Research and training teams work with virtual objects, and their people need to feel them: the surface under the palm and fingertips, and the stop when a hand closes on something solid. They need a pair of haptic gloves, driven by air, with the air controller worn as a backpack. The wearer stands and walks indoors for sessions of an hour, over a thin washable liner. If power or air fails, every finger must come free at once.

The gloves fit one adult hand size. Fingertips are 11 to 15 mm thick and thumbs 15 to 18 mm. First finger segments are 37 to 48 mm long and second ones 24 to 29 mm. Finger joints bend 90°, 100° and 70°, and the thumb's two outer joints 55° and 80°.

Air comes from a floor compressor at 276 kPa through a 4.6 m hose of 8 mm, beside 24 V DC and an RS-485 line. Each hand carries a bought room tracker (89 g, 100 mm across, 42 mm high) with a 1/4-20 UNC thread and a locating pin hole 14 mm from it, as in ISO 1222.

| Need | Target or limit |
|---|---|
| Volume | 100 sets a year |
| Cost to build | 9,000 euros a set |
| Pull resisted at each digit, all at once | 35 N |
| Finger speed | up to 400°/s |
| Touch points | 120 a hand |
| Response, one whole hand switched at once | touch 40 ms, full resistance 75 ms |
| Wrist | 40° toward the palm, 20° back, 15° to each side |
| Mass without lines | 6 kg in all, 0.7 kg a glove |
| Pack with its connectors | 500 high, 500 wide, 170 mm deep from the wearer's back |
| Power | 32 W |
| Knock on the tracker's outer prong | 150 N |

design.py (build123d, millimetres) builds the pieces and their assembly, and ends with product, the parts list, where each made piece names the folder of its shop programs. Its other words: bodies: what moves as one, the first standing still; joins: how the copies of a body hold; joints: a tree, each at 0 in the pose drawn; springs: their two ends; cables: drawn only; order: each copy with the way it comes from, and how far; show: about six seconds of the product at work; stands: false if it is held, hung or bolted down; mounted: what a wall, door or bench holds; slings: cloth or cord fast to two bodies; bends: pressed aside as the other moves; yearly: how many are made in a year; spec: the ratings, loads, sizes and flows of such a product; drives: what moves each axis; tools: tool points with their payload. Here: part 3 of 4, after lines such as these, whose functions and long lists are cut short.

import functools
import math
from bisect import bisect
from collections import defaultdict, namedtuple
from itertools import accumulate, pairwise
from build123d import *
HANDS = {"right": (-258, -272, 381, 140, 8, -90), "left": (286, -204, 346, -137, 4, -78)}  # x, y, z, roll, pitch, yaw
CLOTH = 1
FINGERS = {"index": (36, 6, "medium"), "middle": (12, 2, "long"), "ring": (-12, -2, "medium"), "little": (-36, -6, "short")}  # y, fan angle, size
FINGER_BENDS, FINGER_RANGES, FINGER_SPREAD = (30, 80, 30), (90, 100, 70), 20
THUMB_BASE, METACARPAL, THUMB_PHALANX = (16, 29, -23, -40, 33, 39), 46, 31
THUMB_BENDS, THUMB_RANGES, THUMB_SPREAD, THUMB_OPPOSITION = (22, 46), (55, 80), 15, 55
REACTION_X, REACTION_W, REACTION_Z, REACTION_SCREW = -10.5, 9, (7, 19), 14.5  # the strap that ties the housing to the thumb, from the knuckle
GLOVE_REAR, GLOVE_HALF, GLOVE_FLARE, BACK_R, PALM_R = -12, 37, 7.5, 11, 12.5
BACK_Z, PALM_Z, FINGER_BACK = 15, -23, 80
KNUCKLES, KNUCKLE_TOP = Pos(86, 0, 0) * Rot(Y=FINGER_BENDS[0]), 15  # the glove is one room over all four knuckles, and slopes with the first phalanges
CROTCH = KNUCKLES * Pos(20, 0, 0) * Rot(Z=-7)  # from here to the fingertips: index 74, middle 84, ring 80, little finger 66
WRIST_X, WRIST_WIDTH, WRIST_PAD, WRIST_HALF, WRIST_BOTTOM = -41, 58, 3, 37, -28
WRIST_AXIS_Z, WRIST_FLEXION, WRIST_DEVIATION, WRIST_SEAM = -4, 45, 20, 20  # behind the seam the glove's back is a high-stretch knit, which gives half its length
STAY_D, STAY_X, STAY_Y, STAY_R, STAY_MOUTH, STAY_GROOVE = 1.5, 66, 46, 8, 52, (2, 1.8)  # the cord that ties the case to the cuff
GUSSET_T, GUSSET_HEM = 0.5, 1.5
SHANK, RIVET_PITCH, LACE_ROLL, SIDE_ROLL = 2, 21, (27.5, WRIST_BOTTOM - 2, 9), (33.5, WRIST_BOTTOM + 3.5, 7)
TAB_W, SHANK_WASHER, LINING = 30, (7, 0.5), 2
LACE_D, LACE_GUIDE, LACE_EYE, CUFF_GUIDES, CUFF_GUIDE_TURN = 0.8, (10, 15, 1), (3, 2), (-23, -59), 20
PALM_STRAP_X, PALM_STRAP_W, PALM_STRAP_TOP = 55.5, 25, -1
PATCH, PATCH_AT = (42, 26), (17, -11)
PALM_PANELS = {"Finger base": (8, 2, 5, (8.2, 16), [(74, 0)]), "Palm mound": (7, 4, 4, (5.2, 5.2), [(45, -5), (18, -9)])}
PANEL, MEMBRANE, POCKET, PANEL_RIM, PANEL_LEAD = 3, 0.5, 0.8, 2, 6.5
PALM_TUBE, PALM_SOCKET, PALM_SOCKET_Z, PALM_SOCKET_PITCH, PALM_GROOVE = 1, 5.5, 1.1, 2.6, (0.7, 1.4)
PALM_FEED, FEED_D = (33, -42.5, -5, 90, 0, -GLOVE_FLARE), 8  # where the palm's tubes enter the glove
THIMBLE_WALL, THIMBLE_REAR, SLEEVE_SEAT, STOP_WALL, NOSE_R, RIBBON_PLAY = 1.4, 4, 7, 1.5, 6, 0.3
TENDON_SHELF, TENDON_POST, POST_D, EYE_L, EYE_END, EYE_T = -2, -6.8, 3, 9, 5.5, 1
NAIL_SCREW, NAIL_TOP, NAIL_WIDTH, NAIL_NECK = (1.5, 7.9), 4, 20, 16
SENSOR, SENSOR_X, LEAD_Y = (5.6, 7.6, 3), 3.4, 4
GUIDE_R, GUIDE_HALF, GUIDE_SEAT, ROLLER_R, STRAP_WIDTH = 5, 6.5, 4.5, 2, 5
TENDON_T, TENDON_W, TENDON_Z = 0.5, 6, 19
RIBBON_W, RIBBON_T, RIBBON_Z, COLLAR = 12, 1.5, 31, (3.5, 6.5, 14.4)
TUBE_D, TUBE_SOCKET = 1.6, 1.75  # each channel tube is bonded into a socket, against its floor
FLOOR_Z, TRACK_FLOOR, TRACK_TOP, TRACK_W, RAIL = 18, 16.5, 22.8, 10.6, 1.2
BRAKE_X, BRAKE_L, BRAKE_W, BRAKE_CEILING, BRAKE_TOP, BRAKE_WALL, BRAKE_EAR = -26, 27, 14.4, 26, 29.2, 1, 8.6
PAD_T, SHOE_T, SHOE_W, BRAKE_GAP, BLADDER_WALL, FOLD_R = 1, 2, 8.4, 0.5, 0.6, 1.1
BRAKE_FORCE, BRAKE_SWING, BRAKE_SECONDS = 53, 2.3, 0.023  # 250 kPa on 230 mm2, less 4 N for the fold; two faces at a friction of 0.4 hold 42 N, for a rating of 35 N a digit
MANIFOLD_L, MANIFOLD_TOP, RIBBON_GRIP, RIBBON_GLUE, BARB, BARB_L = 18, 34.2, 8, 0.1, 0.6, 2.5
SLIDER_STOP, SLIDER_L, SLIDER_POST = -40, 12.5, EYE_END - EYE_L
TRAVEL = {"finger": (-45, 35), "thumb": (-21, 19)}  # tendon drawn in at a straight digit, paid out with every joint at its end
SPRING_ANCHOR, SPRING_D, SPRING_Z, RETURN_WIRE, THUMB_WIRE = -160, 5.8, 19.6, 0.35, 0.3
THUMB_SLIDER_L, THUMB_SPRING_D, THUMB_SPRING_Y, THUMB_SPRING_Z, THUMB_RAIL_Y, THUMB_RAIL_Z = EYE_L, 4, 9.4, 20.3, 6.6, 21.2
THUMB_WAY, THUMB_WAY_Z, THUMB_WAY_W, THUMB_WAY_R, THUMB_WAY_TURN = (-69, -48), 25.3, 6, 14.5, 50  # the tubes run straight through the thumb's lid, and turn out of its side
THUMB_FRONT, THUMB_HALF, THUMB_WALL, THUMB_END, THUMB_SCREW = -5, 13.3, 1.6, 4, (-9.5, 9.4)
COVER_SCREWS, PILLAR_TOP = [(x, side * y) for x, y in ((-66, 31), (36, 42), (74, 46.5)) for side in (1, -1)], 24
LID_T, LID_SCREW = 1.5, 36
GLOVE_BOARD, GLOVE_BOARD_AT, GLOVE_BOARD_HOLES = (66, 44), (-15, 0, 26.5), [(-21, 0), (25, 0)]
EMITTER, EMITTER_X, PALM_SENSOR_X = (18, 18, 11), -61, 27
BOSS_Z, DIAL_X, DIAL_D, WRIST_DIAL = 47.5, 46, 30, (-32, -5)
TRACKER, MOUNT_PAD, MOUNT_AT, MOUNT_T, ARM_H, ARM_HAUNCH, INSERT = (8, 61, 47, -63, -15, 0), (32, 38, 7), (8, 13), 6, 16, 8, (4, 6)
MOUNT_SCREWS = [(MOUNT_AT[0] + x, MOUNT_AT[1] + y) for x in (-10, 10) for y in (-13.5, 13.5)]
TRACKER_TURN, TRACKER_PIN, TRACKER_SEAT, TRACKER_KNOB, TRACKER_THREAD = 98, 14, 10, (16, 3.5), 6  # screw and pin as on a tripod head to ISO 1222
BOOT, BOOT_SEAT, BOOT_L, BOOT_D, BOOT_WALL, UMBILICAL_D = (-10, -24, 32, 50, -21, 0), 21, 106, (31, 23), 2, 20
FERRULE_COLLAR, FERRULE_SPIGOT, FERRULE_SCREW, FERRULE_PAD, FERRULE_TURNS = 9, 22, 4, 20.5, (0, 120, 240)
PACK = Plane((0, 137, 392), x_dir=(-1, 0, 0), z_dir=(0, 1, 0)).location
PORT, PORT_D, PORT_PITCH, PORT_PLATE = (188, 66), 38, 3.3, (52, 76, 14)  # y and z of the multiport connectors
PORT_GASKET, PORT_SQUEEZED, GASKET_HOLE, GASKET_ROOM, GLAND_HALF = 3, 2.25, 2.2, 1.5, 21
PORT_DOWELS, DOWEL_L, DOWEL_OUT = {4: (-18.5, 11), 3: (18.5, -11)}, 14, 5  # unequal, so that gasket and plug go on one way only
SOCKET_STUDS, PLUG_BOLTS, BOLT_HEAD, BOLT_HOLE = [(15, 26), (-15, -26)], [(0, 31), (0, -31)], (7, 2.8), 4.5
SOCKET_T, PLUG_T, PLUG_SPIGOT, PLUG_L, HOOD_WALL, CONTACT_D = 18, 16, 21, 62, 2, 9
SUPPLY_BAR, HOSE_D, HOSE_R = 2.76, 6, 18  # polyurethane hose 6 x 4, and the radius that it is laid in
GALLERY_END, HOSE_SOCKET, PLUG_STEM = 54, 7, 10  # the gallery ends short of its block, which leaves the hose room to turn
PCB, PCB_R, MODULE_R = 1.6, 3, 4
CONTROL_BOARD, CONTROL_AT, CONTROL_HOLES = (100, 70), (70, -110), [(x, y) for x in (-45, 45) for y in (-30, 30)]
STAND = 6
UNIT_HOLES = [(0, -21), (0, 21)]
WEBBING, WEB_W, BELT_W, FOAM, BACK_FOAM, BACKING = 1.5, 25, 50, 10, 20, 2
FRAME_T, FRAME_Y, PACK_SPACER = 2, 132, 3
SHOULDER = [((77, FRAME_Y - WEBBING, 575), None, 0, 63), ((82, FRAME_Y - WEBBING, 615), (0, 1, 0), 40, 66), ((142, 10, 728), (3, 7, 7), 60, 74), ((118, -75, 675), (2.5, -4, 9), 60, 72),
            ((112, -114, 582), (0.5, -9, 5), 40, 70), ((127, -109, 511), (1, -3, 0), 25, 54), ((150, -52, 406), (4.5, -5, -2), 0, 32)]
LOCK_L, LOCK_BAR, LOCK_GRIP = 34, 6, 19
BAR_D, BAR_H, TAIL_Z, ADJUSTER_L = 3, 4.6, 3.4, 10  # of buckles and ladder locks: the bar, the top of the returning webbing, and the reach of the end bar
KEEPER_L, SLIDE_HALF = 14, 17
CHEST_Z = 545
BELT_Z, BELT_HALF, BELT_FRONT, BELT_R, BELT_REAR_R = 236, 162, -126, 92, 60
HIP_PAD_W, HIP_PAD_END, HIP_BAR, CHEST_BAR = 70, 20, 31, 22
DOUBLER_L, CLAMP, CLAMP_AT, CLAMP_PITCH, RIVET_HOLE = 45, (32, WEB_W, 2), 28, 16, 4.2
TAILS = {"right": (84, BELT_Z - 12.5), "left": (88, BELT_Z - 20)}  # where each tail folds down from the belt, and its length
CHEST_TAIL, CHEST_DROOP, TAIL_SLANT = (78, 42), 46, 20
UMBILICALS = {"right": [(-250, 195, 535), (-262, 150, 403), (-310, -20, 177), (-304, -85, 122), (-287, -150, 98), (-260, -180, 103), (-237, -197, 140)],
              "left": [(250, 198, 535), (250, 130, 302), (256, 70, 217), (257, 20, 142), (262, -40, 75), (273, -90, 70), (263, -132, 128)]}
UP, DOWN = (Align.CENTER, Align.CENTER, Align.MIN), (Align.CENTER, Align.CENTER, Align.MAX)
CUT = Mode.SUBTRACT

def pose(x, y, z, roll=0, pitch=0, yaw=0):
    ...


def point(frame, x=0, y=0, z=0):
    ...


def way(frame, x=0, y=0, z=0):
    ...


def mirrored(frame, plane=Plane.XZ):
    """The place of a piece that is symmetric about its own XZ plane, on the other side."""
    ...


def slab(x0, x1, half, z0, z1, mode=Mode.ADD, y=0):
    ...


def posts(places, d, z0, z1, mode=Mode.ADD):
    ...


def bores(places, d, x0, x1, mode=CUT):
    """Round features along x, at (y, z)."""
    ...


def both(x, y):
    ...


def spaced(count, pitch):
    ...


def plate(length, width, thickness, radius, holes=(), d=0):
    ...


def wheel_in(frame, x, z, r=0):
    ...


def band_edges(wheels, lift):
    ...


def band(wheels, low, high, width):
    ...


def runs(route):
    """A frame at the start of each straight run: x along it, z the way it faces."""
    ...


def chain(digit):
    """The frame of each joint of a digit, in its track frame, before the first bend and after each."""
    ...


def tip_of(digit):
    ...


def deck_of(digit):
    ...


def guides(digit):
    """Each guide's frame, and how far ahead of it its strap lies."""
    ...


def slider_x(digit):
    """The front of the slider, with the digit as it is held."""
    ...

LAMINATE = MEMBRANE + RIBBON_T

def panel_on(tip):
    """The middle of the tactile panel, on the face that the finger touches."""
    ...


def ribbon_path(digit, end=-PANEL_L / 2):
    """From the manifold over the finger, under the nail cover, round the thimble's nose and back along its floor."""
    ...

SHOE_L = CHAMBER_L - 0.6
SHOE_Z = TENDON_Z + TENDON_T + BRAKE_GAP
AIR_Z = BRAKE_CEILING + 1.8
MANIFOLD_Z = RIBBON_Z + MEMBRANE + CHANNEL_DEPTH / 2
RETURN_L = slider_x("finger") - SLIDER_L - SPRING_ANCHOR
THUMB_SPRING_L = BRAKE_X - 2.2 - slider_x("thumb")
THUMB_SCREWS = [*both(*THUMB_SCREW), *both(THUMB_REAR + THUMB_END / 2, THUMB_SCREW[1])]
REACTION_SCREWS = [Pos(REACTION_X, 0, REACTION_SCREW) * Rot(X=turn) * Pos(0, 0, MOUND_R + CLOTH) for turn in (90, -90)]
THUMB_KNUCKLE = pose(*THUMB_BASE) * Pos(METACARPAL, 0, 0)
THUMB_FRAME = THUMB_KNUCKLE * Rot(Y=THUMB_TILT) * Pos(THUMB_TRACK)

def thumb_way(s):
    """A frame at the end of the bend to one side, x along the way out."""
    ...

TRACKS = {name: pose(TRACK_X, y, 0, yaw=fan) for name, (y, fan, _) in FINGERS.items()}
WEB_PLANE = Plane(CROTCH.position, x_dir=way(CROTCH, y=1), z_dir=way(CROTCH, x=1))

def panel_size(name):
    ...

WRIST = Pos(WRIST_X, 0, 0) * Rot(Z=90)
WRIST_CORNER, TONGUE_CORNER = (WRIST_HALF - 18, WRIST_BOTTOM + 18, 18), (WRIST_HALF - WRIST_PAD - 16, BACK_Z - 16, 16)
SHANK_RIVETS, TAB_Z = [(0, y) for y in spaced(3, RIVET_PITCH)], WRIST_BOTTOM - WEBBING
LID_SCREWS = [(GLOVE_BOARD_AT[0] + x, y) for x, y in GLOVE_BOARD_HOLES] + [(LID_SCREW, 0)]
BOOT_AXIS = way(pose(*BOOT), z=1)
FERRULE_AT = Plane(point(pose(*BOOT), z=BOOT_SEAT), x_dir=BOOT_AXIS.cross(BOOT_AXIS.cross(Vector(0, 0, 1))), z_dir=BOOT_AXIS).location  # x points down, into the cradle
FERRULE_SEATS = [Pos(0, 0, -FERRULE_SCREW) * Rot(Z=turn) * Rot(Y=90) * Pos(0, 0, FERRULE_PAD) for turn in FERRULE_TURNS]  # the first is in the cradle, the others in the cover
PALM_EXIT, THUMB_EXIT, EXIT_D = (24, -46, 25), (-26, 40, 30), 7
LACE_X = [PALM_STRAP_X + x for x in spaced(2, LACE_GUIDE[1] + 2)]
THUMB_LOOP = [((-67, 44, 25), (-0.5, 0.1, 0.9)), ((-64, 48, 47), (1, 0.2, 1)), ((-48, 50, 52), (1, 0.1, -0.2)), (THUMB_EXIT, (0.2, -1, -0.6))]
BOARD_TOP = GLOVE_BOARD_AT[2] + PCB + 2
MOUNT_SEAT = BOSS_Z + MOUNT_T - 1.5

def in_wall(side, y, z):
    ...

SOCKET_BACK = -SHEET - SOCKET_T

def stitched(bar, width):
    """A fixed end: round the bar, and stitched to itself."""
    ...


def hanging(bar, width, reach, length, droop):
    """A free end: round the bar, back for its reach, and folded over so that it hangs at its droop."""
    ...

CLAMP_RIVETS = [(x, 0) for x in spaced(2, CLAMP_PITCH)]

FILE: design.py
def make_strap_doubler():
    """With it, a jerk of 150 N bears on the rivets with 6 MPa even if the clamp slips, and 18 of weave lie behind the last hole."""
    return plate(DOUBLER_L, WEB_W, WEBBING, 1, [(CLAMP_AT - DOUBLER_L / 2 + x, y) for x, y in CLAMP_RIVETS], RIVET_HOLE)


def make_strap_clamp():
    return plate(*CLAMP, 3, CLAMP_RIVETS, RIVET_HOLE)


def make_load_lifter():
    return plate(52, WEB_W, WEBBING, 2)


HIP_BUCKLE = Pos(0, BELT_FRONT + WEBBING, BELT_Z) * Rot(X=90)
BELT = [((20, FRAME_Y - WEBBING, BELT_Z), None, 0, BELT_W), ((BELT_HALF - WEBBING, FRAME_Y - WEBBING, BELT_Z), (0, 1, 0), BELT_REAR_R - WEBBING, BELT_W),
        (point(HIP_BUCKLE, BELT_HALF - WEBBING), (1, 0, 0), BELT_R - WEBBING, BELT_W)]
HIP_BELTS = {side: BELT + hanging(HIP_BUCKLE * Pos(HIP_BAR, 0, 0), BELT_W, x - HIP_BAR, length, 90) for side, (x, length) in TAILS.items()}
# The hip pads are drawn in plan: x across the wearer, z to the rear.
PLAN, HIP = Rot(X=-90), Pos(BELT_HALF - BELT_R, 0, BELT_FRONT + BELT_R)
HIP_PAD_PATH = [(70, FRAME_Y, 0), (BELT_HALF - BELT_REAR_R, FRAME_Y - BELT_REAR_R, -BELT_REAR_R), wheel_in(HIP, 0, 0, -BELT_R), wheel_in(HIP * Rot(Y=HIP_PAD_END), BELT_R, -12)]
CHEST_RUN = runs(SHOULDER)[4]
SLIDE_AT = CHEST_RUN.location * Pos((CHEST_Z - CHEST_RUN.origin.Z) / CHEST_RUN.x_dir.Z, 0, WEBBING) * Rot(Z=90)
LEVEL = Plane(SLIDE_AT.position, x_dir=Vector(0, 0, 1).cross(CHEST_RUN.z_dir), z_dir=CHEST_RUN.z_dir).location
CHEST = [(point(LEVEL, -SLIDE_HALF - 4), None, 0, WEB_W), (point(LEVEL, -48), CHEST_RUN.z_dir, 40, WEB_W)]
CHEST_BUCKLE = Pos(0, CHEST[1][0].Y, CHEST_Z) * Rot(X=90)
CHEST_STRAPS = {"right": CHEST + hanging(CHEST_BUCKLE * Pos(CHEST_BAR, 0, 0), WEB_W, CHEST_TAIL[0] - CHEST_BAR, CHEST_TAIL[1], CHEST_DROOP), "left": CHEST + stitched(CHEST_BUCKLE * Pos(CHEST_BAR, 0, 0), WEB_W)}


def keeper_path(width):
    return [(0.3, 0, 0), (width / 2, TAIL_Z / 2, TAIL_Z / 2), (-width / 2, TAIL_Z / 2, TAIL_Z / 2), (-0.3, 0, 0)]


def make_keeper(width):
    """An elastic loop round a strap and its tail; both ends are stitched to the strap's back."""
    return band(keeper_path(width), -CLOTH, 0, KEEPER_L)


def make_hip_pad():
    return band(HIP_PAD_PATH, -WEBBING - FOAM, -WEBBING, HIP_PAD_W)


# ---------------------------------------------------------------- bought parts
def make_screw(d, length, head, high, tip):
    with BuildPart() as part:
        with BuildSketch(Plane.XZ):
            with BuildLine():
                Polyline((0, high), (0, -length), (d / 2 - tip / 2, -length), (d / 2, tip - length), (d / 2, 0), (head / 2, 0), (head / 2, high * 0.4))
                TangentArc((0, high), (head * 0.25, high * 0.92), tangent=(1, 0))
                RadiusArc((head * 0.25, high * 0.92), (head / 2, high * 0.4), head * 0.4)
            make_face()
        revolve(axis=Axis.Z)
        with BuildSketch(Plane.XY.offset(high)):
            RegularPolygon(d * 0.35, 6)
        extrude(amount=-high * 0.6, mode=CUT)
    return part.part


def make_tapping_screw(d, length):
    return make_screw(d, length, 1.9 * d, 0.83 * d, 0.8 * d)


def make_turned(*steps, bore=0):
    """A round part from steps (diameter, from z, to z)."""
    with BuildPart() as part:
        for d, z0, z1 in steps:
            posts([(0, 0)], d, z0, z1)
        if bore:
            Hole(bore / 2)
    return part.part


def make_gallery_plug():
    with BuildPart() as part:
        add(make_turned((HOSE_D - 0.1, -PLUG_STEM, 0), (HOSE_D + 2, 0, 5)))
        chamfer(part.edges().sort_by(Axis.Z)[0], 0.8)
    return part.part


def make_camera_screw():
    d, high = TRACKER_KNOB
    with BuildPart() as part:
        with BuildSketch():
            Circle(d / 2)
            with PolarLocations(d / 2 + 0.3, 20):
                Circle(0.8, mode=CUT)
        extrude(amount=high)
        posts([(0, 0)], 6.35, -TRACKER_SEAT - TRACKER_THREAD, 0)
    return part.part


def make_nut(d, flats, high):
    with BuildPart() as part:
        with BuildSketch():
            RegularPolygon(flats / 2, 6, major_radius=False)
            Circle(d / 2, mode=CUT)
        extrude(amount=high)
    return part.part


def make_bolt(d, length, flats, high):
    with BuildPart() as part:
        with BuildSketch():
            RegularPolygon(flats / 2, 6, major_radius=False)
        extrude(amount=high)
        posts([(0, 0)], d, -length, 0)
    return part.part


def make_rivet(d, grip):
    with BuildPart() as part:
        with BuildSketch(Plane.XZ):
            with BuildLine():
                Polyline((0.875 * d, 0), (d / 2, 0), (d / 2, -grip), (0.875 * d, -grip))
                TangentArc((0, -grip - 0.6 * d), (0.875 * d, -grip), tangent=(1, 0))
                Line((0, -grip - 0.6 * d), (0, 0.6 * d))
                TangentArc((0, 0.6 * d), (0.875 * d, 0), tangent=(1, 0))
            make_face()
        revolve(axis=Axis.Z)
    return part.part


def make_coil(size):
    with BuildPart() as part:
        Box(*size, align=UP)
    return part.part


def make_dial_reel():
    return make_turned((DIAL_D - 2, 0, 1.5), (DIAL_D - 7, 1.5, 7), (8, 7, 10))


def make_dial_knob():
    with BuildPart() as part:
        posts([(0, 0)], DIAL_D, 7, 13)
        fillet(part.edges().sort_by(Axis.Z)[-1], 2.5)
        with PolarLocations(DIAL_D / 2 + 0.8, 12):
            Cylinder(1.6, 13, align=UP, mode=CUT)
        posts([(0, 0)], 8.1, 7, 10.1, CUT)
        posts([(0, 0)], 12, 12.5, 13, CUT)
        with PolarLocations(DIAL_D / 2 + 3, 3):
            posts([(0, 0)], 19, 12, 13, CUT)
    return part.part


def make_tracker():
    """A room tracker, 100 across and 42 high, with a 1/4-20 UNC thread and a pin hole in its base."""
    with BuildPart() as part:
        with BuildSketch(Plane.XZ):
            with BuildLine():
                Polyline((0, 24), (0, 0), (31, 0), (35, 4), (36, 15))
                Spline((36, 15), (30, 22), (0, 24), tangents=((0, 1), (-1, 0)))
            make_face()
        revolve(axis=Axis.Z)
        for turn in (0, 120, 240):
            sections = []
            for r, z, lean, thick, wide in ((20, 12, 62, 9, 20), (31, 19, 50, 10, 19), (38, 28, 30, 9, 15), (41.5, 36, 18, 7.5, 12.5), (42.5, 39.5, 14, 5.5, 9.5), (43, 41, 12, 2.5, 5)):
                sections.append(Face(Wire(Edge.make_ellipse(wide, thick, Plane(Rot(Z=turn) * Pos(r, 0, z) * Rot(Y=lean) * Rot(Z=90))))))
            loft(sections)
        with PolarLocations(0, 3):
            with Locations((33.7, 0, 39.6), (50.8, 0, 32.5), (40, 16, 34), (40, -16, 34), (-32, 0, 24.6)):
                Sphere(4, mode=CUT)  # windows of its light sensors
        with BuildSketch(Plane.XY.offset(22)) as button:
            RegularPolygon(13, 3, rotation=60)
            fillet(button.vertices(), 2.5)
        extrude(amount=2.6)
        posts([(0, 0)], 6.35, 0, 8, CUT)
        posts([(-TRACKER_PIN, 0)], 4.8, 0, 4, CUT)
    return part.part


def make_contacts(pins):
    """The insert of a four-pole round connector; the dowels enter before its pins."""
    with BuildPart() as part:
        posts([(0, 0)], CONTACT_D, *((0, PLUG_SPIGOT) if pins else (SOCKET_BACK, -0.3)))
        with PolarLocations(2.3, 4):
            posts([(0, 0)], 1, 1 - DOWEL_OUT if pins else -DOWEL_OUT, 0, Mode.ADD if pins else CUT)
    return part.part


def make_air_unit(knob):
    with BuildPart() as part:
        add(plate(30, 52, 3, 4, UNIT_HOLES, 3.4))
        slab(-15, 15, 15, 3, 33)
        if knob:
            posts([(0, 0)], 24, 33, 68)
        else:
            slab(-11, 11, 14, 33, 63)
        bores([(0, 16)], 10, -22, 22, Mode.ADD)  # push-in fittings
        bores([(0, 16)], HOSE_D, -22, 22)
        with Locations(Pos(0, 15, 24) * Rot(X=90)):
            Cylinder(2.5, 6, align=UP, mode=CUT)  # M5 port
    return part.part


def make_panel_part(d, inside, outside, nut, bore):
    return make_turned((d, -inside, 0), (nut, 0, 3), (d, 3, outside), bore=bore)


def make_power_socket():
    with BuildPart() as part:
        add(make_turned((6.5, -13, -8), (8, -8, 0), (10, 0, 2)))
        posts([(0, 0)], 5.6, -8, 2, CUT)
    return part.part


def make_rocker_switch():
    with BuildPart() as part:
        slab(-9.5, 9.5, 6.35, -11, 0)
        slab(-3.9, 3.9, 2.4, -17.1, -11)
        slab(-10.5, 10.5, 7.5, 0, 2)
        with BuildSketch(Plane.XZ):
            Polygon((-8.3, 2), (8.3, 2), (8.3, 5.1), (-8.3, 3), align=None)
        extrude(amount=5, both=True)
    return part.part


def adjuster(web, pinch=True):
    """The bar that webbing goes round, between two rails; the end bar pinches a free end."""
    with BuildPart() as part:
        with BuildSketch(Plane.XZ):
            with Locations((0, WEBBING + BAR_H / 2)):
                SlotOverall(BAR_H, BAR_D, rotation=90)
            if pinch:
                Polygon((6.9, TAIL_Z - 0.3), (ADJUSTER_L, TAIL_Z - 0.3), (ADJUSTER_L, 6.5), (4.6, 7.4), (4.6, TAIL_Z + 2), align=None)
        extrude(amount=web / 2 + 1, both=True)
        for y in (web / 2 + 0.5, -web / 2 - 4):
            with BuildSketch(Plane.XZ.offset(y)):
                with Locations((-9, 0)):
                    RectangleRounded(9 + (ADJUSTER_L if pinch else 4), 7.6, 2, align=Align.MIN)
            extrude(amount=3.5)
    return part.part

def make_buckle(web, bar, thick, socket, pinch=True):
    """One half of a side-release buckle. Its webbing goes round the bar at x = bar; the prongs of the plug lie in the socket."""
    half, mouth, middle = web / 2 + 4, bar - 9, WEBBING + BAR_H / 2
    with BuildPart() as part:
        with Locations((bar, 0, 0)):
            add(adjuster(web, pinch))
        with BuildSketch(Plane.YZ.offset(mouth + 3)):
            with Locations((0, middle)):
                RectangleRounded(2 * half, thick, thick / 5)
        extrude(amount=0.3 - 2 * mouth - 3 if socket else -3)
        with Locations((0, 0, middle)):
            if socket:
                slab(-mouth, mouth - 2, half - 2, 1.5 - thick / 2, thick / 2 - 1.5, CUT)
                with Locations((mouth / 4, half + 3, 0), (mouth / 4, -half - 3, 0)):
                    Cylinder(mouth / 2, 2 * thick, mode=CUT)
            else:
                for y, wide in ((half - 4.2, 2), (0, 2.5), (4.2 - half, 2)):
                    slab(3 - mouth, mouth + 1, wide, 1.6 - thick / 2, thick / 2 - 1.6, y=y)
    return part.part


def make_ladder_lock():
    with BuildPart() as part:
        with Locations(Pos(LOCK_BAR, 0, 0) * Rot(Z=180)):
            add(adjuster(WEB_W, pinch=False))
        with Locations((LOCK_GRIP, 0, 0)):
            add(adjuster(WEB_W))
        with Locations((LOCK_L - 4, 0, 4.5)):
            add(plate(8, WEB_W, 2, 3))  # lifting this tab lets the strap out
    return part.part


def make_strap_slide():
    """It clips round both edges of the shoulder webbing, and is pushed along it by hand. The chest strap is stitched to its tab."""
    with BuildPart() as part:
        with Locations((0, 0, -WEBBING - 0.4)):
            add(plate(2 * SLIDE_HALF, WEB_W + 2, WEBBING + 2.4, 3))
        slab(-WEB_W / 2 - 0.3, WEB_W / 2 + 0.3, WEB_W, 0.4 - WEBBING, 0, CUT)
        slab(3 - WEB_W / 2, WEB_W / 2 - 3, WEB_W, -2 * WEBBING, 0, CUT)
        with Locations((-SLIDE_HALF - 4, 0, WEBBING)):
            add(plate(18, WEB_W + 2, 1.5, 3))
        for y in spaced(3, 10):
            slab(-13.5, 13.5, 2.5, 2, 4, y=y)
    return part.part


# ---------------------------------------------------------------- where every copy goes, what holds it, and when it is fitted
PLACES, BODIES = defaultdict(list), defaultdict(list, frame=[])
JOINS, JOINTS, DRIVES, SLINGS, BENDS, SPRINGS, CABLES, FLOWS, TOOLS, WORN = ([] for _ in range(10))
ALONG_X, OVER = Rot(Y=90), Rot(X=180)


def listed(vector):
    return [round(v, 4) for v in vector]


def copy(piece, at, on="frame"):
    PLACES[piece].append(at)
    BODIES[on].append(name := f"{piece}-{len(PLACES[piece])}")
    return name


def copies(piece, frame, places, z, turn=Location(), on="frame"):
    return [copy(piece, frame * Pos(x, y, z) * turn, on) for x, y in places]


def join(how, first, *others):
    JOINS.extend([first, other, how] for other in others)


def put(names, frame, direction=(0, 0, 1), travel=20):
    return {"put": [names] if isinstance(names, str) else names, "from": listed(way(frame, *direction)), "travel": travel}


def lay(name, how="threaded"):
    return {"put": [name], "in_place": how}


def aside(name, steps, frame, direction=(0, 0, 1), travel=20):
    return [{"group": name, "steps": steps}, put("@" + name, frame, direction, travel)]


def joint(name, kind, on, moves, frame, axis, span=None, **more):
    JOINTS.append({"name": name, "type": kind, "on": on, "moves": moves, "at": listed(frame.position), "axis": listed(way(frame, *axis)), **({"range": list(span)} if span else {}), **more})


def via(frame, at, direction, on="frame"):
    return [on, listed(point(frame, *at)), listed(way(frame, *direction))]


def cable(d, finish, *through):
    CABLES.append({"d": d, "finish": finish, "through": list(through)})


def smooth(first, points, last):
    """Cable points between two ends, each heading from the one before it to the one after."""
    line = [Vector(p) for p in (first[1], *points, last[1])]
    return [first, *(["frame", listed(p), listed(((c - p).normalized() + (p - a).normalized()).normalized())] for a, p, c in zip(line, line[1:], line[2:])), last]


def bent_run(frame, corners, radius):
    """Cable points along straight runs, with an arc at each corner."""
    line = [Vector(at) for at in corners]
    ways = [(b - a).normalized() for a, b in pairwise(line)]
    stops = [(line[0], ways[0])]
    for corner, (before, after) in zip(line[1:], pairwise(ways)):
        half = math.radians(before.get_angle(after)) / 2
        lead, inset = radius * math.tan(half), radius / math.cos(half) - radius
        stops += [(corner - before * lead, before), (corner + (after - before).normalized() * inset, before + after), (corner + after * lead, after)]
    stops.append((line[-1], ways[-1]))
    return [via(frame, *stops[0]), *(via(frame, *b) for a, b in pairwise(stops) if a[0] != b[0])]


def fit_brake(label, track, floor, on):
    """Pad, shoe, bladder and cap on their floor, and the ribbon's manifold on top. The bladder presses the shoe down, and the shoe leans on the cap's front wall."""
    at = track * Pos(BRAKE_X, 0, 0)
    pad, cap = copy("Brake pad", at * Pos(0, 0, FLOOR_Z), on), copy("Brake cap", at, on)
    bladder, shoe = copy("Brake bladder", at * Pos(0, 0, SHOE_Z + SHOE_T), on), copy("Brake shoe", at * Pos(0, 0, SHOE_Z), f"{label} shoe")
    screws = [copy("Brake screw", at * Pos(x, y, BACK_Z + 1.8) * OVER, on) for x, y in both(0, BRAKE_EAR)]
    manifold = copy("Ribbon manifold", at * Pos(BRAKE_L / 2, 0, 0), on)
    join("glue", floor, pad)
    join("glue", cap, bladder, manifold)
    join("glue", shoe, bladder)
    joint(f"{label} brake", "hinge", on, f"{label} shoe", at * Pos(SHOE_L / 2, 0, SHOE_Z + SHOE_T), (0, -1, 0), (0, BRAKE_SWING), flexes=bladder)
    torque = round(BRAKE_FORCE * SHOE_L / 2000, 2)
    DRIVES.append({"joint": f"{label} brake", "by": [bladder, shoe], "rated": torque, "peak": torque, "speed": round(BRAKE_SWING / BRAKE_SECONDS)})
    FLOWS.append({"of": "air", "bar": 2.5, "in": listed(point(at, -BRAKE_L / 2 + 1, 0, AIR_Z)), "out": listed(point(at, 0, 0, BRAKE_CEILING - 0.5)), "bore": 0.8})
    stack = [put(cap, at), *(put(name, at, (0, 0, -1), 12) for name in (bladder, shoe))]
    return manifold, [put(pad, at), *aside(f"{label} brake", stack, at), put(screws, at, (0, 0, -1), 14), put(manifold, at)]


def fit_digit(label, digit, track, root, manifold, case_body):
    """Sleeves, guides, thimble, tendon and ribbon. Each sleeve hangs on the link behind it and bends at that seam. Gives the steps for the sewing, the tendon and the closing."""
    frames, thumb = [track * frame for frame in chain(digit)[0]], digit == "thumb"
    parts = ("first", "tip") if thumb else ("first", "second", "tip")
    links = [f"{label} {part}" for part in ("root", *parts)]
    sized = lambda piece: f"Thumb {piece.lower()}" if thumb else piece
    cuts = [f"{'Index' if label.endswith('index') and part == 'first' else digit.title()} {part} sleeve" for part in parts[:-1]] + [sized("Tip sleeve")]
    sewing, sleeves, guiding = [], [root], []
    for part, cut, frame, behind, link, seat in zip(parts, cuts, frames[1:], links, links[1:], (*guides(digit), None)):
        sleeves.append(sleeve := copy(cut, frame, behind))
        if thumb or part != "first":
            join("sew", sleeve, sleeves[-2])
        sewing.append(put(sleeve, frame, (1, 0, 0), 30 if part == "first" else 15))
        if part == parts[1]:
            pleat = frame * Rot(Y=90 - (THUMB_BENDS if thumb else FINGER_BENDS)[1] / 2)
            leaves = [copy("Thumb gusset" if thumb else "Finger gusset", pleat * Pos(0, 0, z), behind) for z in (-GUSSET_T, 0)]
            for pair in (*zip(leaves, sleeves[-2:]), leaves):
                join("sew", *pair)
            sewing += [put(leaf, pleat, (1, 0, 0), 10) for leaf in leaves]
        if seat:
            at = track * seat[0]
            axle = at * Pos(0, 0, tip_of(digit).roller) * Rot(X=-90)
            loop, guide = copy(sized("Guide strap"), at * Pos(seat[1], 0, 0), link), copy(sized("Tendon guide"), at, link)
            roller, screw = copy("Guide roller", axle, link), copy("Guide screw", axle * Pos(0, 0, GUIDE_SEAT), link)
            join("sew", loop, sleeve)
            join("glue", loop, guide)
            guiding += [guide, roller, screw]
            sewing += [lay(loop), *aside(f"{label} {part} guide", [put(guide, at), put(roller, at, (1, 0, 0), 10), put(screw, axle, travel=14)], at, travel=8)]
    tip, deck = frames[-1], track * deck_of(digit)
    thimble, sensor, cover = copy(sized("Thimble"), tip, links[-1]), copy("Coil sensor", deck * Pos(SENSOR_X, 0, -SENSOR[2] - 0.2), links[-1]), copy("Nail cover", deck, links[-1])
    screws = [copy("Fingertip screw", deck * Pos(x, y, NAIL_TOP - 1), links[-1]) for x, y in both(*NAIL_SCREW)]
    pad = copy("Nail pad", tip * Pos(tip_of(digit).reach, 0, tip_of(digit).half) * Rot(X=90), links[-1])
    tendon = copy(f"{digit.title()} tendon", track, case_body)
    front_eye = copy("Tendon eye", deck * Pos(TENDON_POST, 0, TENDON_SHELF + TENDON_T), links[-1])
    rear_eye = copy("Tendon eye", track * Pos(slider_x(digit) + SLIDER_POST, 0, TENDON_Z + TENDON_T) * Rot(Z=180), f"{label} slider")
    ribbon, skin = copy(f"{digit.title()} ribbon", track, links[1]), copy(f"{digit.title()} ribbon skin", track, links[1])
    join("sew", thimble, sleeves[-1])
    join("glue", thimble, sensor, pad)
    join("glue", tendon, front_eye, rear_eye)
    for post, eye in ((thimble, front_eye), (BODIES[f"{label} slider"][0], rear_eye)):
        join("glue", post, eye)  # a drop keeps it at the foot of its post
    join("glue", ribbon, skin)  # silicone on silicone, plasma bonded while flat: no adhesive comes near the channels
    join("snap", manifold, ribbon)  # its barbs hold it, and the potting seals it
    join("clamp", thimble, ribbon)  # under the nail cover; the panel is bedded on the thimble's tongue in silicone
    SLINGS.extend([[ribbon, case_body, links[-1]], [skin, case_body, links[-1]], [tendon, f"{label} slider", links[-1]]])
    BENDS.extend([tendon, name] for name in guiding)
    BENDS.extend([cloth, thimble] for cloth in (leaves if thumb else [sleeves[-2]]))  # the cloth folds behind the thimble
    names, bends, ranges = (("knuckle", "end"), THUMB_BENDS, THUMB_RANGES) if thumb else (("knuckle", "middle", "end"), FINGER_BENDS, FINGER_RANGES)
    for name, on, moves, frame, bend, most, bending in zip(names, links, links[1:], frames[1:], bends, ranges, sleeves[1:]):
        joint(f"{label} {name}", "hinge", on, moves, frame, (0, 1, 0), (-bend, most - bend), flexes=bending)
    joint(f"{label} tendon", "slide", case_body, f"{label} slider", track * Pos(slider_x(digit), 0, TENDON_Z), (1, 0, 0), TRAVEL["thumb" if thumb else "finger"])
    # The sensor lead comes round the ribbon's edge, and runs along the middle of its back.
    under, edge, over = ((band_edges(ribbon_path(digit), lift), y) for lift, y in ((-0.5, LEAD_Y), (LAMINATE / 2, RIBBON_W / 2 + 1), (LAMINATE + 0.5, 0)))
    route = [(under, 6, 0, links[-1]), (edge, 4, 0.9, links[-1]), (over, 4, 0.5, links[-1]), (over, 3, 1, links[-2]), *((over, 3, f, links[1]) for f in (0.75, 0.5, 0.25)),
             (edge, 3, 0.1, links[1]), (under, 1, 1, links[1]), (under, 1, 0, case_body)]
    stops = [(line[k] @ f + Vector(0, y, 0), -(line[k] % f), on) for (line, y), k, f, on in route]
    lead_in = [via(deck, (SENSOR_X - SENSOR[0] / 2, LEAD_Y - 0.4, -0.55), (-1, 0, 0), links[-1]), *(via(track, at, direction, on) for at, direction, on in stops), via(track, (-13, 8.2, BRAKE_TOP + 0.8), (-1, 0, 0), case_body), via(track, (-33, 8.2, BRAKE_TOP + 0.8), (-1, 0, 0), case_body)]
    sewing += aside(f"{label} thimble", [put(thimble, tip), put(pad, tip, (-1, 0, -0.4)), put(sensor, deck, travel=6)], tip, (1, 0, 0), 8)
    TOOLS.append({"on": thimble, "at": listed(point(tip * panel_on(tip_of(digit)), z=-LAMINATE - THIMBLE_WALL)), "payload_kg": 0})
    return sewing, [lay(tendon), put(front_eye, deck, travel=4), put(rear_eye, track, travel=6)], [lay(ribbon), lay(skin), put(cover, deck, travel=6), put(screws, deck, travel=10)], lead_in


def fit_dial(label, frame, seat, how, on="frame"):
    reel, knob = copy("Dial reel", frame, on), copy("Dial knob", frame, f"{label} dial")
    join(how, seat, reel)
    joint(f"{label} dial", "hinge", on, f"{label} dial", frame * Pos(0, 0, 8), (0, 0, 1), holds_by=[reel, knob])
    return put([reel, knob], frame, travel=10)


def on_side(side):
    """A hand's frame, sign and body, and two functions that carry a frame or a cable point over from the right hand, as it is drawn."""
    hand, s, held = pose(*HANDS[side]), 1 if side == "right" else -1, f"{side} hand"
    place = lambda frame: hand * (frame if s > 0 else mirrored(frame))
    on_hand = lambda at, direction, on=held: via(hand, *((x, s * y, z) for x, y, z in (at, direction)), on)
    return hand, s, held, place, on_hand


def other_half(stops):
    """The cable points that follow these on the other side of the hand."""
    return [((x, -y, z), (-u, v, -w)) for (x, y, z), (u, v, w) in stops[::-1]]


def fit_palm(side, palm):
    """Backing, tactile panels, patch and strap."""
    hand, s, held, place, on_hand = on_side(side)
    floor, feed = PALM_Z + CLOTH + MEMBRANE, pose(*PALM_FEED)
    backing = copy("Palm backing", hand * Pos(0, 0, floor - MEMBRANE / 2) * (Location() if s > 0 else OVER), held)
    layers = [backing]
    for name, (*_, places) in PALM_PANELS.items():
        for x, y in places:
            at = hand * pose(x, s * y, floor, yaw=s * 90)
            panel, membrane = copy(f"{name} panel", at, held), copy(f"{name} membrane", at * Pos(0, 0, PANEL), held)
            join("glue", panel, backing, membrane)  # plasma bonded
            layers += [panel, membrane]
            ahead = x - PALM_FEED[0]  # a panel's tubes lie side by side
            cable(PALM_TUBE, "clear plastic", on_hand(point(feed, ahead / 20, -1, 0), way(feed, 0, -1, -1)), on_hand(point(feed, 0.6 * ahead, -8, -2), way(feed, ahead / 14, -1, -0.2)),
                  on_hand((x, y - panel_size(name)[0] / 2, floor + PALM_SOCKET_Z), (0, 1, 0)))
    # 22 tubes of 1 mm, spliced to their channel tubes under the cover. Their sleeve is bar-tacked in the glove's side, which takes its pull.
    cable(6, "black rubber", on_hand(point(pose(*BOOT), -4, -6, BOOT_SEAT - FERRULE_COLLAR), -BOOT_AXIS), on_hand((6, -23, 31.5), (1, 0, -0.1)), on_hand((23, -38, 26.5), (0.2, -1, -0.2)),
          on_hand(PALM_EXIT, (0.1, -1, -0.4)), on_hand((28, -56, 9), (0.25, 0.2, -1)), on_hand(feed.position, way(feed, 0, -0.6, -1)))
    # The hand dial draws the strap up at both ends, by two strands each: 20 N in the strap presses the hand's edges with 0.06 MPa, and no cord crosses the palm.
    patch, band_round = copy("Palm patch", place(Pos(*PATCH_AT, PALM_Z - CLOTH)), held), copy("Palm strap", hand, held)
    end = Pos(GLOVE_REAR, GLOVE_HALF, PALM_STRAP_TOP - LACE_GUIDE[0] / 2) * Rot(Z=GLOVE_FLARE) * Pos(PALM_STRAP_X - GLOVE_REAR + CLOTH, CLOTH, 0) * Rot(X=-90) * Rot(Z=-90)
    eyes = [copy("Lace guide", hand * at, held) for at in (end, mirrored(end))]
    join("sew", palm, backing, patch, band_round)  # the strap only at its middle
    join("sew", band_round, *eyes)
    rear, front = LACE_X
    eye = lambda y: (tuple(point(end, LACE_EYE[0], y * LACE_GUIDE[1] / 2, LACE_EYE[1])), tuple(way(end, y=1)))
    lace = [((rear, 11.5, BOSS_Z + 2.5), (0, 1, -0.2)), ((rear, 32.6, 43.6), (0, 1, -0.25)), ((rear, 47.2, 36.5), (0, 0.7, -0.7)), ((rear, 52, 21), (0, 0, -1)), ((rear, 52, 12), (0, -0.1, -1)), eye(-1), eye(1),
            ((front, 53.5, 12), (0, 0.1, 1)), ((front, 53.5, 21), (0, 0, 1)), ((front, 48.2, 36.5), (0, -0.7, 0.7)), ((front, 32.8, 42.5), (0, -1, 0.15))]
    cable(LACE_D, "grey plastic", *(on_hand(*stop) for stop in (*lace, ((front, 0, 43.5), (0, -1, 0)), *other_half(lace))))
    return layers, [put(palm, hand), put([patch, band_round], hand, (0, 0, -1), 25), *(put(name, hand, (0, y, 0), 5) for name, y in zip(eyes, (1, -1))),
                    *aside(f"{side} palm panels", [put(layer, hand) for layer in layers], hand, travel=30)]


def fit_wrist(side, back, palm):
    """The cuff stays on the forearm, and the case goes with the hand; only the knit gusset and the stay lie between them. Gives the shank, the gusset's step, and the cuff's."""
    hand, s, held, place, on_hand = on_side(side)
    wrist, axis = hand * WRIST * Rot(Z=0 if s > 0 else 180), hand * Pos(0, 0, WRIST_AXIS_Z)
    tongue, cuff, shank = (copy(piece, wrist) for piece in ("Wrist tongue", "Wrist strap", "Shank"))
    loop, lining = copy("Pull loop", hand * Pos(WRIST_X - WRIST_WIDTH / 2, 0, TAB_Z)), copy("Cuff lining", wrist * Pos(0, 0, WRIST_BOTTOM + WRIST_PAD))
    washers, rivets = copies("Shank washer", wrist, SHANK_RIVETS, WRIST_BOTTOM), copies("Shank rivet", wrist, SHANK_RIVETS, WRIST_BOTTOM + SHANK_WASHER[1])
    seat = Pos(0, *TONGUE_CORNER[:2]) * Rot(X=CUFF_GUIDE_TURN - 90) * Pos(0, 0, TONGUE_CORNER[2]) * Rot(Z=90)
    eyes = [copy("Lace guide", place(Pos(x, 0, 0) * seat)) for x in CUFF_GUIDES]
    gusset = copy("Wrist gusset", hand, f"{side} wrist")
    join("sew", cuff, tongue, loop)
    join("glue", cuff, lining)
    join("sew", tongue, *eyes)
    join("sew", gusset, back, palm)
    WORN.append(shank)
    # The hand bends to both sides, and toward the palm until the ball of the thumb lies on the shank. Backward it goes only as far as cloth and flesh give, since the case's tail lies over the forearm.
    joint(f"{side} wrist flexion", "hinge", "frame", f"{side} wrist", axis, (0, 1, 0), (0, WRIST_FLEXION), flexes=gusset)
    joint(f"{side} wrist deviation", "hinge", f"{side} wrist", held, axis, (0, 0, s), (-WRIST_DEVIATION, WRIST_DEVIATION), flexes=gusset)
    # The stay takes the tendons' pull, 70 N a side, from the case to the cuff. It is bar-tacked there in line with the wrist's axis, and runs through the base as the hand swings sideways.
    on_arm, stay_z = functools.partial(on_hand, on="frame"), BACK_Z + STAY_GROOVE[1] / 2
    stay = [((STAY_MOUTH, -STAY_Y, stay_z), (1, -0.1, 0.2)), ((STAY_X - STAY_R, -STAY_Y, stay_z), (1, 0, 0)), ((STAY_X, STAY_R - STAY_Y, stay_z), (0, 1, 0))]
    cable(STAY_D, "#202022 fabric", on_arm((GLOVE_REAR - 5, -WRIST_HALF - STAY_D / 2, -1), (1, -0.1, 0.25)), *(on_hand(*stop) for stop in stay + other_half(stay)),
          on_arm((GLOVE_REAR, WRIST_HALF + STAY_D / 2, -2), (-1, -0.1, -0.2)), on_arm((GLOVE_REAR - 20, WRIST_HALF - WRIST_PAD + STAY_D / 2, -1.2), (-1, 0, 0)))
    # The lace runs from the dial through one roll of the shank, across, over the cuff's opening to the tongue's two guides, back over the opening, and is knotted in the other roll.
    x, z, _ = LACE_ROLL
    front, rear, (_, eye_y, eye_z) = WRIST_X + WRIST_WIDTH / 2 + 1, WRIST_X - WRIST_WIDTH / 2 - 1, point(seat, LACE_EYE[0], 0, LACE_EYE[1])
    cable(LACE_D, "grey plastic", on_arm((-41, -WRIST_HALF - 4, -13), (-1, 0, -0.4)), on_arm((rear - 3, -x - 8, z + 7), (0, 0.7, -0.7)), on_arm((rear, -x, z), (1, 0, 0)), on_arm((front, -x, z), (1, 0, 0)),
          on_arm((front + 2, 4 - x, z), (0, 1, 0)), on_arm((front + 2, x, z + 2), (0, 1, 0.4)), on_arm((front, WRIST_HALF + 1.5, -12), (-0.2, 0.1, 1)),
          on_arm((CUFF_GUIDES[0] + LACE_GUIDE[1] / 2, eye_y, eye_z), (-1, 0, 0)), on_arm((CUFF_GUIDES[1] - LACE_GUIDE[1] / 2, eye_y, eye_z), (-1, 0, 0)),
          on_arm((rear, WRIST_HALF + 0.5, -14), (-0.1, -0.2, -1)), on_arm((rear - 3, x + 3, z + 3), (0, -0.6, -0.8)), on_arm((rear, x, z), (1, 0, 0)), on_arm((front, x, z), (1, 0, 0)))
    dial = fit_dial(f"{side} wrist", place(pose(WRIST_DIAL[0], -WRIST_HALF, WRIST_DIAL[1], roll=90)), cuff, "sew")
    steps = [put(cuff, hand), put(loop, hand, (0, 0, -1), 5), put(tongue, hand, (-1, 0, 0), 60), put(eyes, place(seat), travel=5), dial,
             put(shank, hand, (0, 0, -1)), put(washers, hand, travel=5), put(rivets, hand, (0, 0, -1), 10), put(lining, hand, travel=5)]
    return shank, put(gusset, hand), aside(f"{side} cuff", steps, hand, (-1, 0, 0), 100)


def fit_thumb(side, palm, root, opened):
    """Gives the steps up to the tendon, those for the ribbon, and those for the lid."""
    hand, s, held, place, on_hand = on_side(side)
    label, track, knuckle = f"{side} thumb", place(THUMB_FRAME), place(THUMB_KNUCKLE)
    link = f"{label} root"
    mound, housing, lid = copy("Thumb mound", knuckle, link), copy("Thumb housing", track, link), copy("Thumb housing lid", track, link)
    reaction = copy("Reaction strap", knuckle * Pos(REACTION_X, 0, 0) * Rot(Z=90), link)
    strap_screws = [copy("Strap screw", knuckle * at, link) for at in REACTION_SCREWS]
    slide = copy("Thumb slider", track * Pos(slider_x("thumb"), 0, 0), f"{label} slider")
    springs = [copy("Thumb spring", track * Pos(x, y, THUMB_SPRING_Z) * ALONG_X, link) for x, y in both(slider_x("thumb"), THUMB_SPRING_Y)]
    for spring, (x, y) in zip(springs, both(slider_x("thumb"), THUMB_SPRING_Y)):
        SPRINGS.append({"copy": spring, "from": [link, listed(point(track, x + THUMB_SPRING_L, y, THUMB_SPRING_Z))], "to": [f"{label} slider", listed(point(track, x, y, THUMB_SPRING_Z))]})
    lid_screws = copies("Fingertip screw", track, THUMB_SCREWS, TRACK_TOP + 1.5, on=link)
    join("sew", root, palm, mound, reaction)
    join("sew", mound, reaction)
    join("glue", housing, root, reaction)
    # The thumb's saddle joint has two axes: it swings across the palm, and it spreads.
    joint(f"{label} opposition", "hinge", held, f"{label} base", place(pose(*THUMB_BASE)), (0, 1, 0), (0, THUMB_OPPOSITION), flexes=palm, after=opened)
    joint(f"{label} spread", "hinge", f"{label} base", link, place(pose(*THUMB_BASE)), (0, 0, s), (-THUMB_SPREAD, THUMB_SPREAD), flexes=root, after=opened)
    passing = next(entry for entry in JOINTS if entry["name"] == f"{side} index knuckle")  # the index finger closes beside the thumb
    passing["after"] = {f"{label} spread": THUMB_SPREAD, f"{side} index spread": FINGER_SPREAD}
    manifold, brake = fit_brake(label, track, housing, link)
    digit, tendon, close, lead = fit_digit(label, "thumb", track, mound, manifold, link)
    # Six tubes in a sleeve: five go on side by side to the manifold, and one to the brake. From the lid to the cover the sensor lead lies in the same sleeve.
    # Their service loop is 135 long; its ends are 31 apart as drawn, and 85 with the thumb at the end of both its ranges.
    bend = track * thumb_way(s)
    in_lid = [*(via(track, (x, 0, THUMB_WAY_Z), (-1, 0, 0), link) for x in THUMB_WAY[::-1]), *(via(bend, (x, 0, 0), (1, 0, 0), link) for x in (0, THUMB_HALF))]
    loop = [*in_lid, *(on_hand(*stop) for stop in THUMB_LOOP)]
    cable(4.8, "black rubber", *loop, on_hand((-23, 22, 31), (0.1, -1, 0.6)), on_hand((-20, 0, 37), (0.2, -1, 0)), on_hand(point(pose(*BOOT), -4, 5, BOOT_SEAT - FERRULE_COLLAR), BOOT_AXIS))
    fan = via(track, (THUMB_WAY[1], 0, THUMB_WAY_Z + 1), (1, 0, 0.05), link)
    cable(TUBE_D, "clear plastic", fan, via(track, (BRAKE_X - BRAKE_L / 2, 0, BRAKE_TOP + 1.2), (1, 0, 0.6), link), via(track, (BRAKE_X + BRAKE_L / 2 - MANIFOLD_L + 3, 0, MANIFOLD_Z), (1, 0, 0), link))
    cable(TUBE_D, "blue plastic", fan, via(track, (BRAKE_X - BRAKE_L / 2 + 3, 0, AIR_Z), (1, 0, 0), link))
    cable(0.9, "black rubber", *lead, via(track, (SLIDER_STOP - 1, 7, BRAKE_TOP + 0.6), (-1, -0.5, -0.2), link), *loop, on_hand((-16, 22, BOARD_TOP + 2), (0.8, -0.6, 0)), on_hand((5, 15, BOARD_TOP), (1, 0, -0.1)))
    steps = [put(root, knuckle, (1, 0, 0), 50), put(mound, knuckle, (1, 0, 0), 5), *aside(f"{label} housing", [put(housing, track), *brake, put(slide, track), put(springs, track)], track, travel=6), lay(reaction, "wound"),
             *(put(screw, knuckle * at, travel=10) for screw, at in zip(strap_screws, REACTION_SCREWS)), *digit, *tendon]
    return steps, close, [put(lid, track, travel=16), put(lid_screws, track, travel=22)]


def fit_glove(side):
    (hand, s, held, place, on_hand), title = on_side(side), side.title()
    base, lid = copy(f"{title} case base", hand, held), copy("Track lid", hand, held)
    back, knuckles, palm = (copy(piece, hand, held) for piece in ("Glove back", f"{title} knuckle panel", f"{title} glove palm"))
    web = copy("Finger web", place(WEB_PLANE.location) * (Location() if s > 0 else Pos(0, 0, CLOTH) * OVER), held)
    join("sew", base, back)  # through two rows of holes
    join("sew", palm, back, knuckles, web)
    join("sew", knuckles, back, web)
    (layers, palm_steps), (shank, gusset, cuff) = fit_palm(side, palm), fit_wrist(side, back, palm)
    steps, sewing, tendons, ribbons = [put(base, hand)], [], [], []
    fan_out = lambda x, y: on_hand(point(pose(*BOOT), x, y, BOOT_SEAT - FERRULE_COLLAR), -BOOT_AXIS)
    # fingers
    opened = {f"{side} {name} {axis}": -bend for name in FINGERS for axis, bend in zip(("knuckle", "middle"), FINGER_BENDS)}
    for k, (name, (y, fan, size)) in enumerate(FINGERS.items()):
        label, track = f"{side} {name}", place(TRACKS[name])
        knuckle = track * chain(size)[0][0]
        manifold, brake = fit_brake(label, track, base, held)
        slide = copy("Finger slider", track * Pos(slider_x(size), 0, 0), f"{label} slider")
        spring = copy("Return spring", track * Pos(SPRING_ANCHOR, 0, SPRING_Z) * ALONG_X, held)
        SPRINGS.append({"copy": spring, "from": [held, listed(point(track, SPRING_ANCHOR, 0, SPRING_Z))], "to": [f"{label} slider", listed(point(track, SPRING_ANCHOR + RETURN_L, 0, SPRING_Z))]})
        fanned = {f"{side} {other} spread": FINGER_SPREAD if n < k else -FINGER_SPREAD for n, other in enumerate(FINGERS) if n != k}  # a finger has its whole spread only in an open hand, when its neighbours make room
        joint(f"{label} spread", "hinge", held, f"{label} root", knuckle, (0, 0, s), (-FINGER_SPREAD, FINGER_SPREAD), flexes=web, after=opened | fanned)
        finger, tendon, close, lead = fit_digit(label, size, track, web, manifold, held)
        steps += [*brake, put(slide, track), put(spring, track)]
        sewing, tendons, ribbons = sewing + finger, tendons + tendon, ribbons + close
        cable(0.9, "black rubber", *lead, on_hand((22, 0.4 * y, BOARD_TOP + 1), (-1, 0, 0)), on_hand((16, 0.4 * y, BOARD_TOP), (-1, 0, 0)))
        bundle = on_hand((20, 0.75 * y, 37), (1, 0.15 * (k < 2), -0.05))
        cable(4.2, "clear plastic", fan_out(5, 6 - 4.4 * k), bundle, via(track, (BRAKE_X + BRAKE_L / 2 - MANIFOLD_L, 0, MANIFOLD_Z), (1, 0, 0), held))
        cable(TUBE_D, "blue plastic", fan_out(1.5, 6 - 4.4 * k), on_hand((20, 0.75 * y, 33.5), (1, 0, -0.15)), via(track, (BRAKE_X - BRAKE_L / 2 + 3, 0, AIR_Z), (1, 0, 0), held))
    # The little finger's first guide stands close to the crotch, where the cloth folds with the finger.
    guide = BODIES[f"{side} little first"][1]
    BENDS.extend([[web, guide], [knuckles, guide]])
    root = copy(f"{title} thumb root", place(THUMB_KNUCKLE), f"{side} thumb base")
    thumb, thumb_ribbon, thumb_lid = fit_thumb(side, palm, root, opened)
    BENDS.extend([[root, shank], [root, layers[-2]]])  # the cloth over the ball of the thumb folds against both
    # tracking electronics under the cover
    board = copy("Glove board", hand * Pos(GLOVE_BOARD_AT), held)
    lid_screws = copies("Board screw", hand, LID_SCREWS[:2], GLOVE_BOARD_AT[2] + PCB, on=held) + copies("Brake screw", hand, LID_SCREWS[2:], TRACK_TOP + LID_T, on=held)
    emitter, sensor = copy("Field emitter", hand * Pos(EMITTER_X, 0, TRACK_TOP + LID_T), held), copy("Coil sensor", hand * Pos(PALM_SENSOR_X, 0, TRACK_TOP + LID_T), held)
    join("glue", lid, emitter, sensor)
    for y, colour in ((6, "red"), (3.5, "black")):
        cable(1.5, f"{colour} plastic", on_hand((EMITTER_X + 9, y, 33), (1, 0, 0)), on_hand((-44, y + 6, BOARD_TOP + 1), (1, 0.3, -0.4)))
    cable(0.9, "black rubber", on_hand((PALM_SENSOR_X - 2, 3, 27.3), (-0.3, 0, 1)), on_hand((16, 9, BOARD_TOP), (-1, 0, 0)))
    # umbilical
    ferrule_at, plug = place(FERRULE_AT), PACK * in_wall(side, *PORT)
    boot, ferrule = (copy(piece, ferrule_at, held) for piece in ("Umbilical boot", "Umbilical ferrule"))
    in_cradle, *in_cover = (put(copy("Cover screw", ferrule_at * seat, held), ferrule_at * seat, travel=10) for seat in FERRULE_SEATS)
    join("glue", ferrule, boot)
    through = smooth(via(plug, (0, 0, PLUG_L), (0, 0, 1)), UMBILICALS[side], via(ferrule_at, (0, 0, BOOT_L), (0, 0, -1), held))
    cable(UMBILICAL_D, "#202022 fabric", via(plug, (0, 0, 24), (0, 0, 1)), *through, fan_out(0, 0))
    in_pack = [via(PACK, (CONTROL_AT[0] + 30 + 8 * s, CONTROL_AT[1] + 30, STAND + PCB + 4), (0, 0, 1)), via(PACK, (s * 90, 40, 90), (0, 1, 0)), via(plug, (0, 0, SOCKET_BACK), (0, 0, 1))]
    cable(3, "grey plastic", *in_pack)
    cable(3, "grey plastic", via(plug, (0, 0, PLUG_SPIGOT), (0, 0, 1)), *through, fan_out(-5, 0), on_hand((-28, -8, 36), (-1, 0.3, -0.3)), on_hand((-42, -12, BOARD_TOP + 1), (-1, 0, -0.3)))  # supply and data, four cores
    # cover, dial and tracker
    cover, cover_screws = copy(f"{title} case cover", hand, held), copies("Cover screw", hand, COVER_SCREWS, PILLAR_TOP + 2, on=held)
    dial = fit_dial(f"{side} hand", hand * Pos(DIAL_X, 0, BOSS_Z), cover, "glue", held)
    tracker_at, holes = place(pose(*TRACKER)), [(x, s * y) for x, y in MOUNT_SCREWS]
    mount, tracker = copy(f"{title} tracker mount", hand, held), copy("Room tracker", tracker_at * Rot(Z=s * TRACKER_TURN), held)
    tracker_screw = copy("Tracker screw", tracker_at * Pos(0, 0, -TRACKER_SEAT) * OVER, held)
    inserts, mount_screws = copies("Mount insert", hand, holes, BOSS_Z, on=held), copies("Mount screw", hand, holes, MOUNT_SEAT, on=held)
    join("press", cover, *inserts)  # set hot
    glove = [*palm_steps, put(back, hand), gusset, put(knuckles, hand * KNUCKLES), put(web, place(CROTCH), (1, 0, 0))]
    steps += [*aside(f"{side} glove body", glove + cuff, hand, (0, 0, -1)), *sewing, *tendons, *thumb, put(lid, hand), put([emitter, sensor], hand), put(board, hand), put(lid_screws, hand)]
    # The ribbons are potted, and the umbilical is screwed into its cradle, plumbed and leak-tested, before the thumb's lid and the cover go on.
    steps += [*ribbons, *thumb_ribbon, *aside(f"{side} umbilical", [put(ferrule, ferrule_at), put(boot, ferrule_at, travel=25)], hand), in_cradle, *thumb_lid,
              *aside(f"{side} cover", [put(cover, hand), put(inserts, hand, travel=8), dial], hand, travel=30), put(cover_screws, hand, travel=30), *in_cover,
              *aside(f"{side} tracker", [put(mount, hand), put(tracker, tracker_at), put(tracker_screw, tracker_at, (0, 0, -1), 14)], hand), put(mount_screws, hand)]
    return aside(f"{side} glove", steps, Location(), (0, -1, 0), 50)

def fit_port(side, at, chassis):
    """Gives the steps for the socket, and for the plug, which comes off the closed pack with its air and its lead by two thumb nuts."""
    studs, bolts = copies("Port stud", at, SOCKET_STUDS, 0, OVER), copies("Port bolt", at, PLUG_BOLTS, SOCKET_BACK + BOLT_HEAD[1], OVER)
    socket, contacts, plug, pins, hood = (copy(piece, at) for piece in ("Multiport socket", "Contact socket", "Multiport plug", "Contact plug", "Multiport hood"))
    dowels = [copy(piece, at * Pos(x, y, DOWEL_OUT - DOWEL_L)) for piece, (x, y) in zip(("Large dowel", "Small dowel"), PORT_DOWELS.values())]
    gasket = copy("Multiport gasket", at * Pos(0, 0, -(PORT_GASKET + PORT_SQUEEZED) / 2))
    join("press", chassis, *studs)
    join("glue", socket, contacts, *dowels, *bolts)
    join("glue", plug, pins, hood)
    fixed = [put(studs, at, travel=27), *aside(f"{side} socket", [put(socket, at), put([contacts, *dowels], at, travel=22), put(bolts, at, (0, 0, -1), 45)], at, (0, 0, -1), 28),
             put(copies("Socket nut", at, SOCKET_STUDS, SOCKET_BACK, OVER), at, (0, 0, -1), 10)]
    return fixed, [put(gasket, at), *aside(f"{side} plug", [put(plug, at), put(pins, at, travel=28), put(hood, at)], at, travel=28), put(copies("Thumb nut", at, PLUG_BOLTS, PLUG_T), at)]
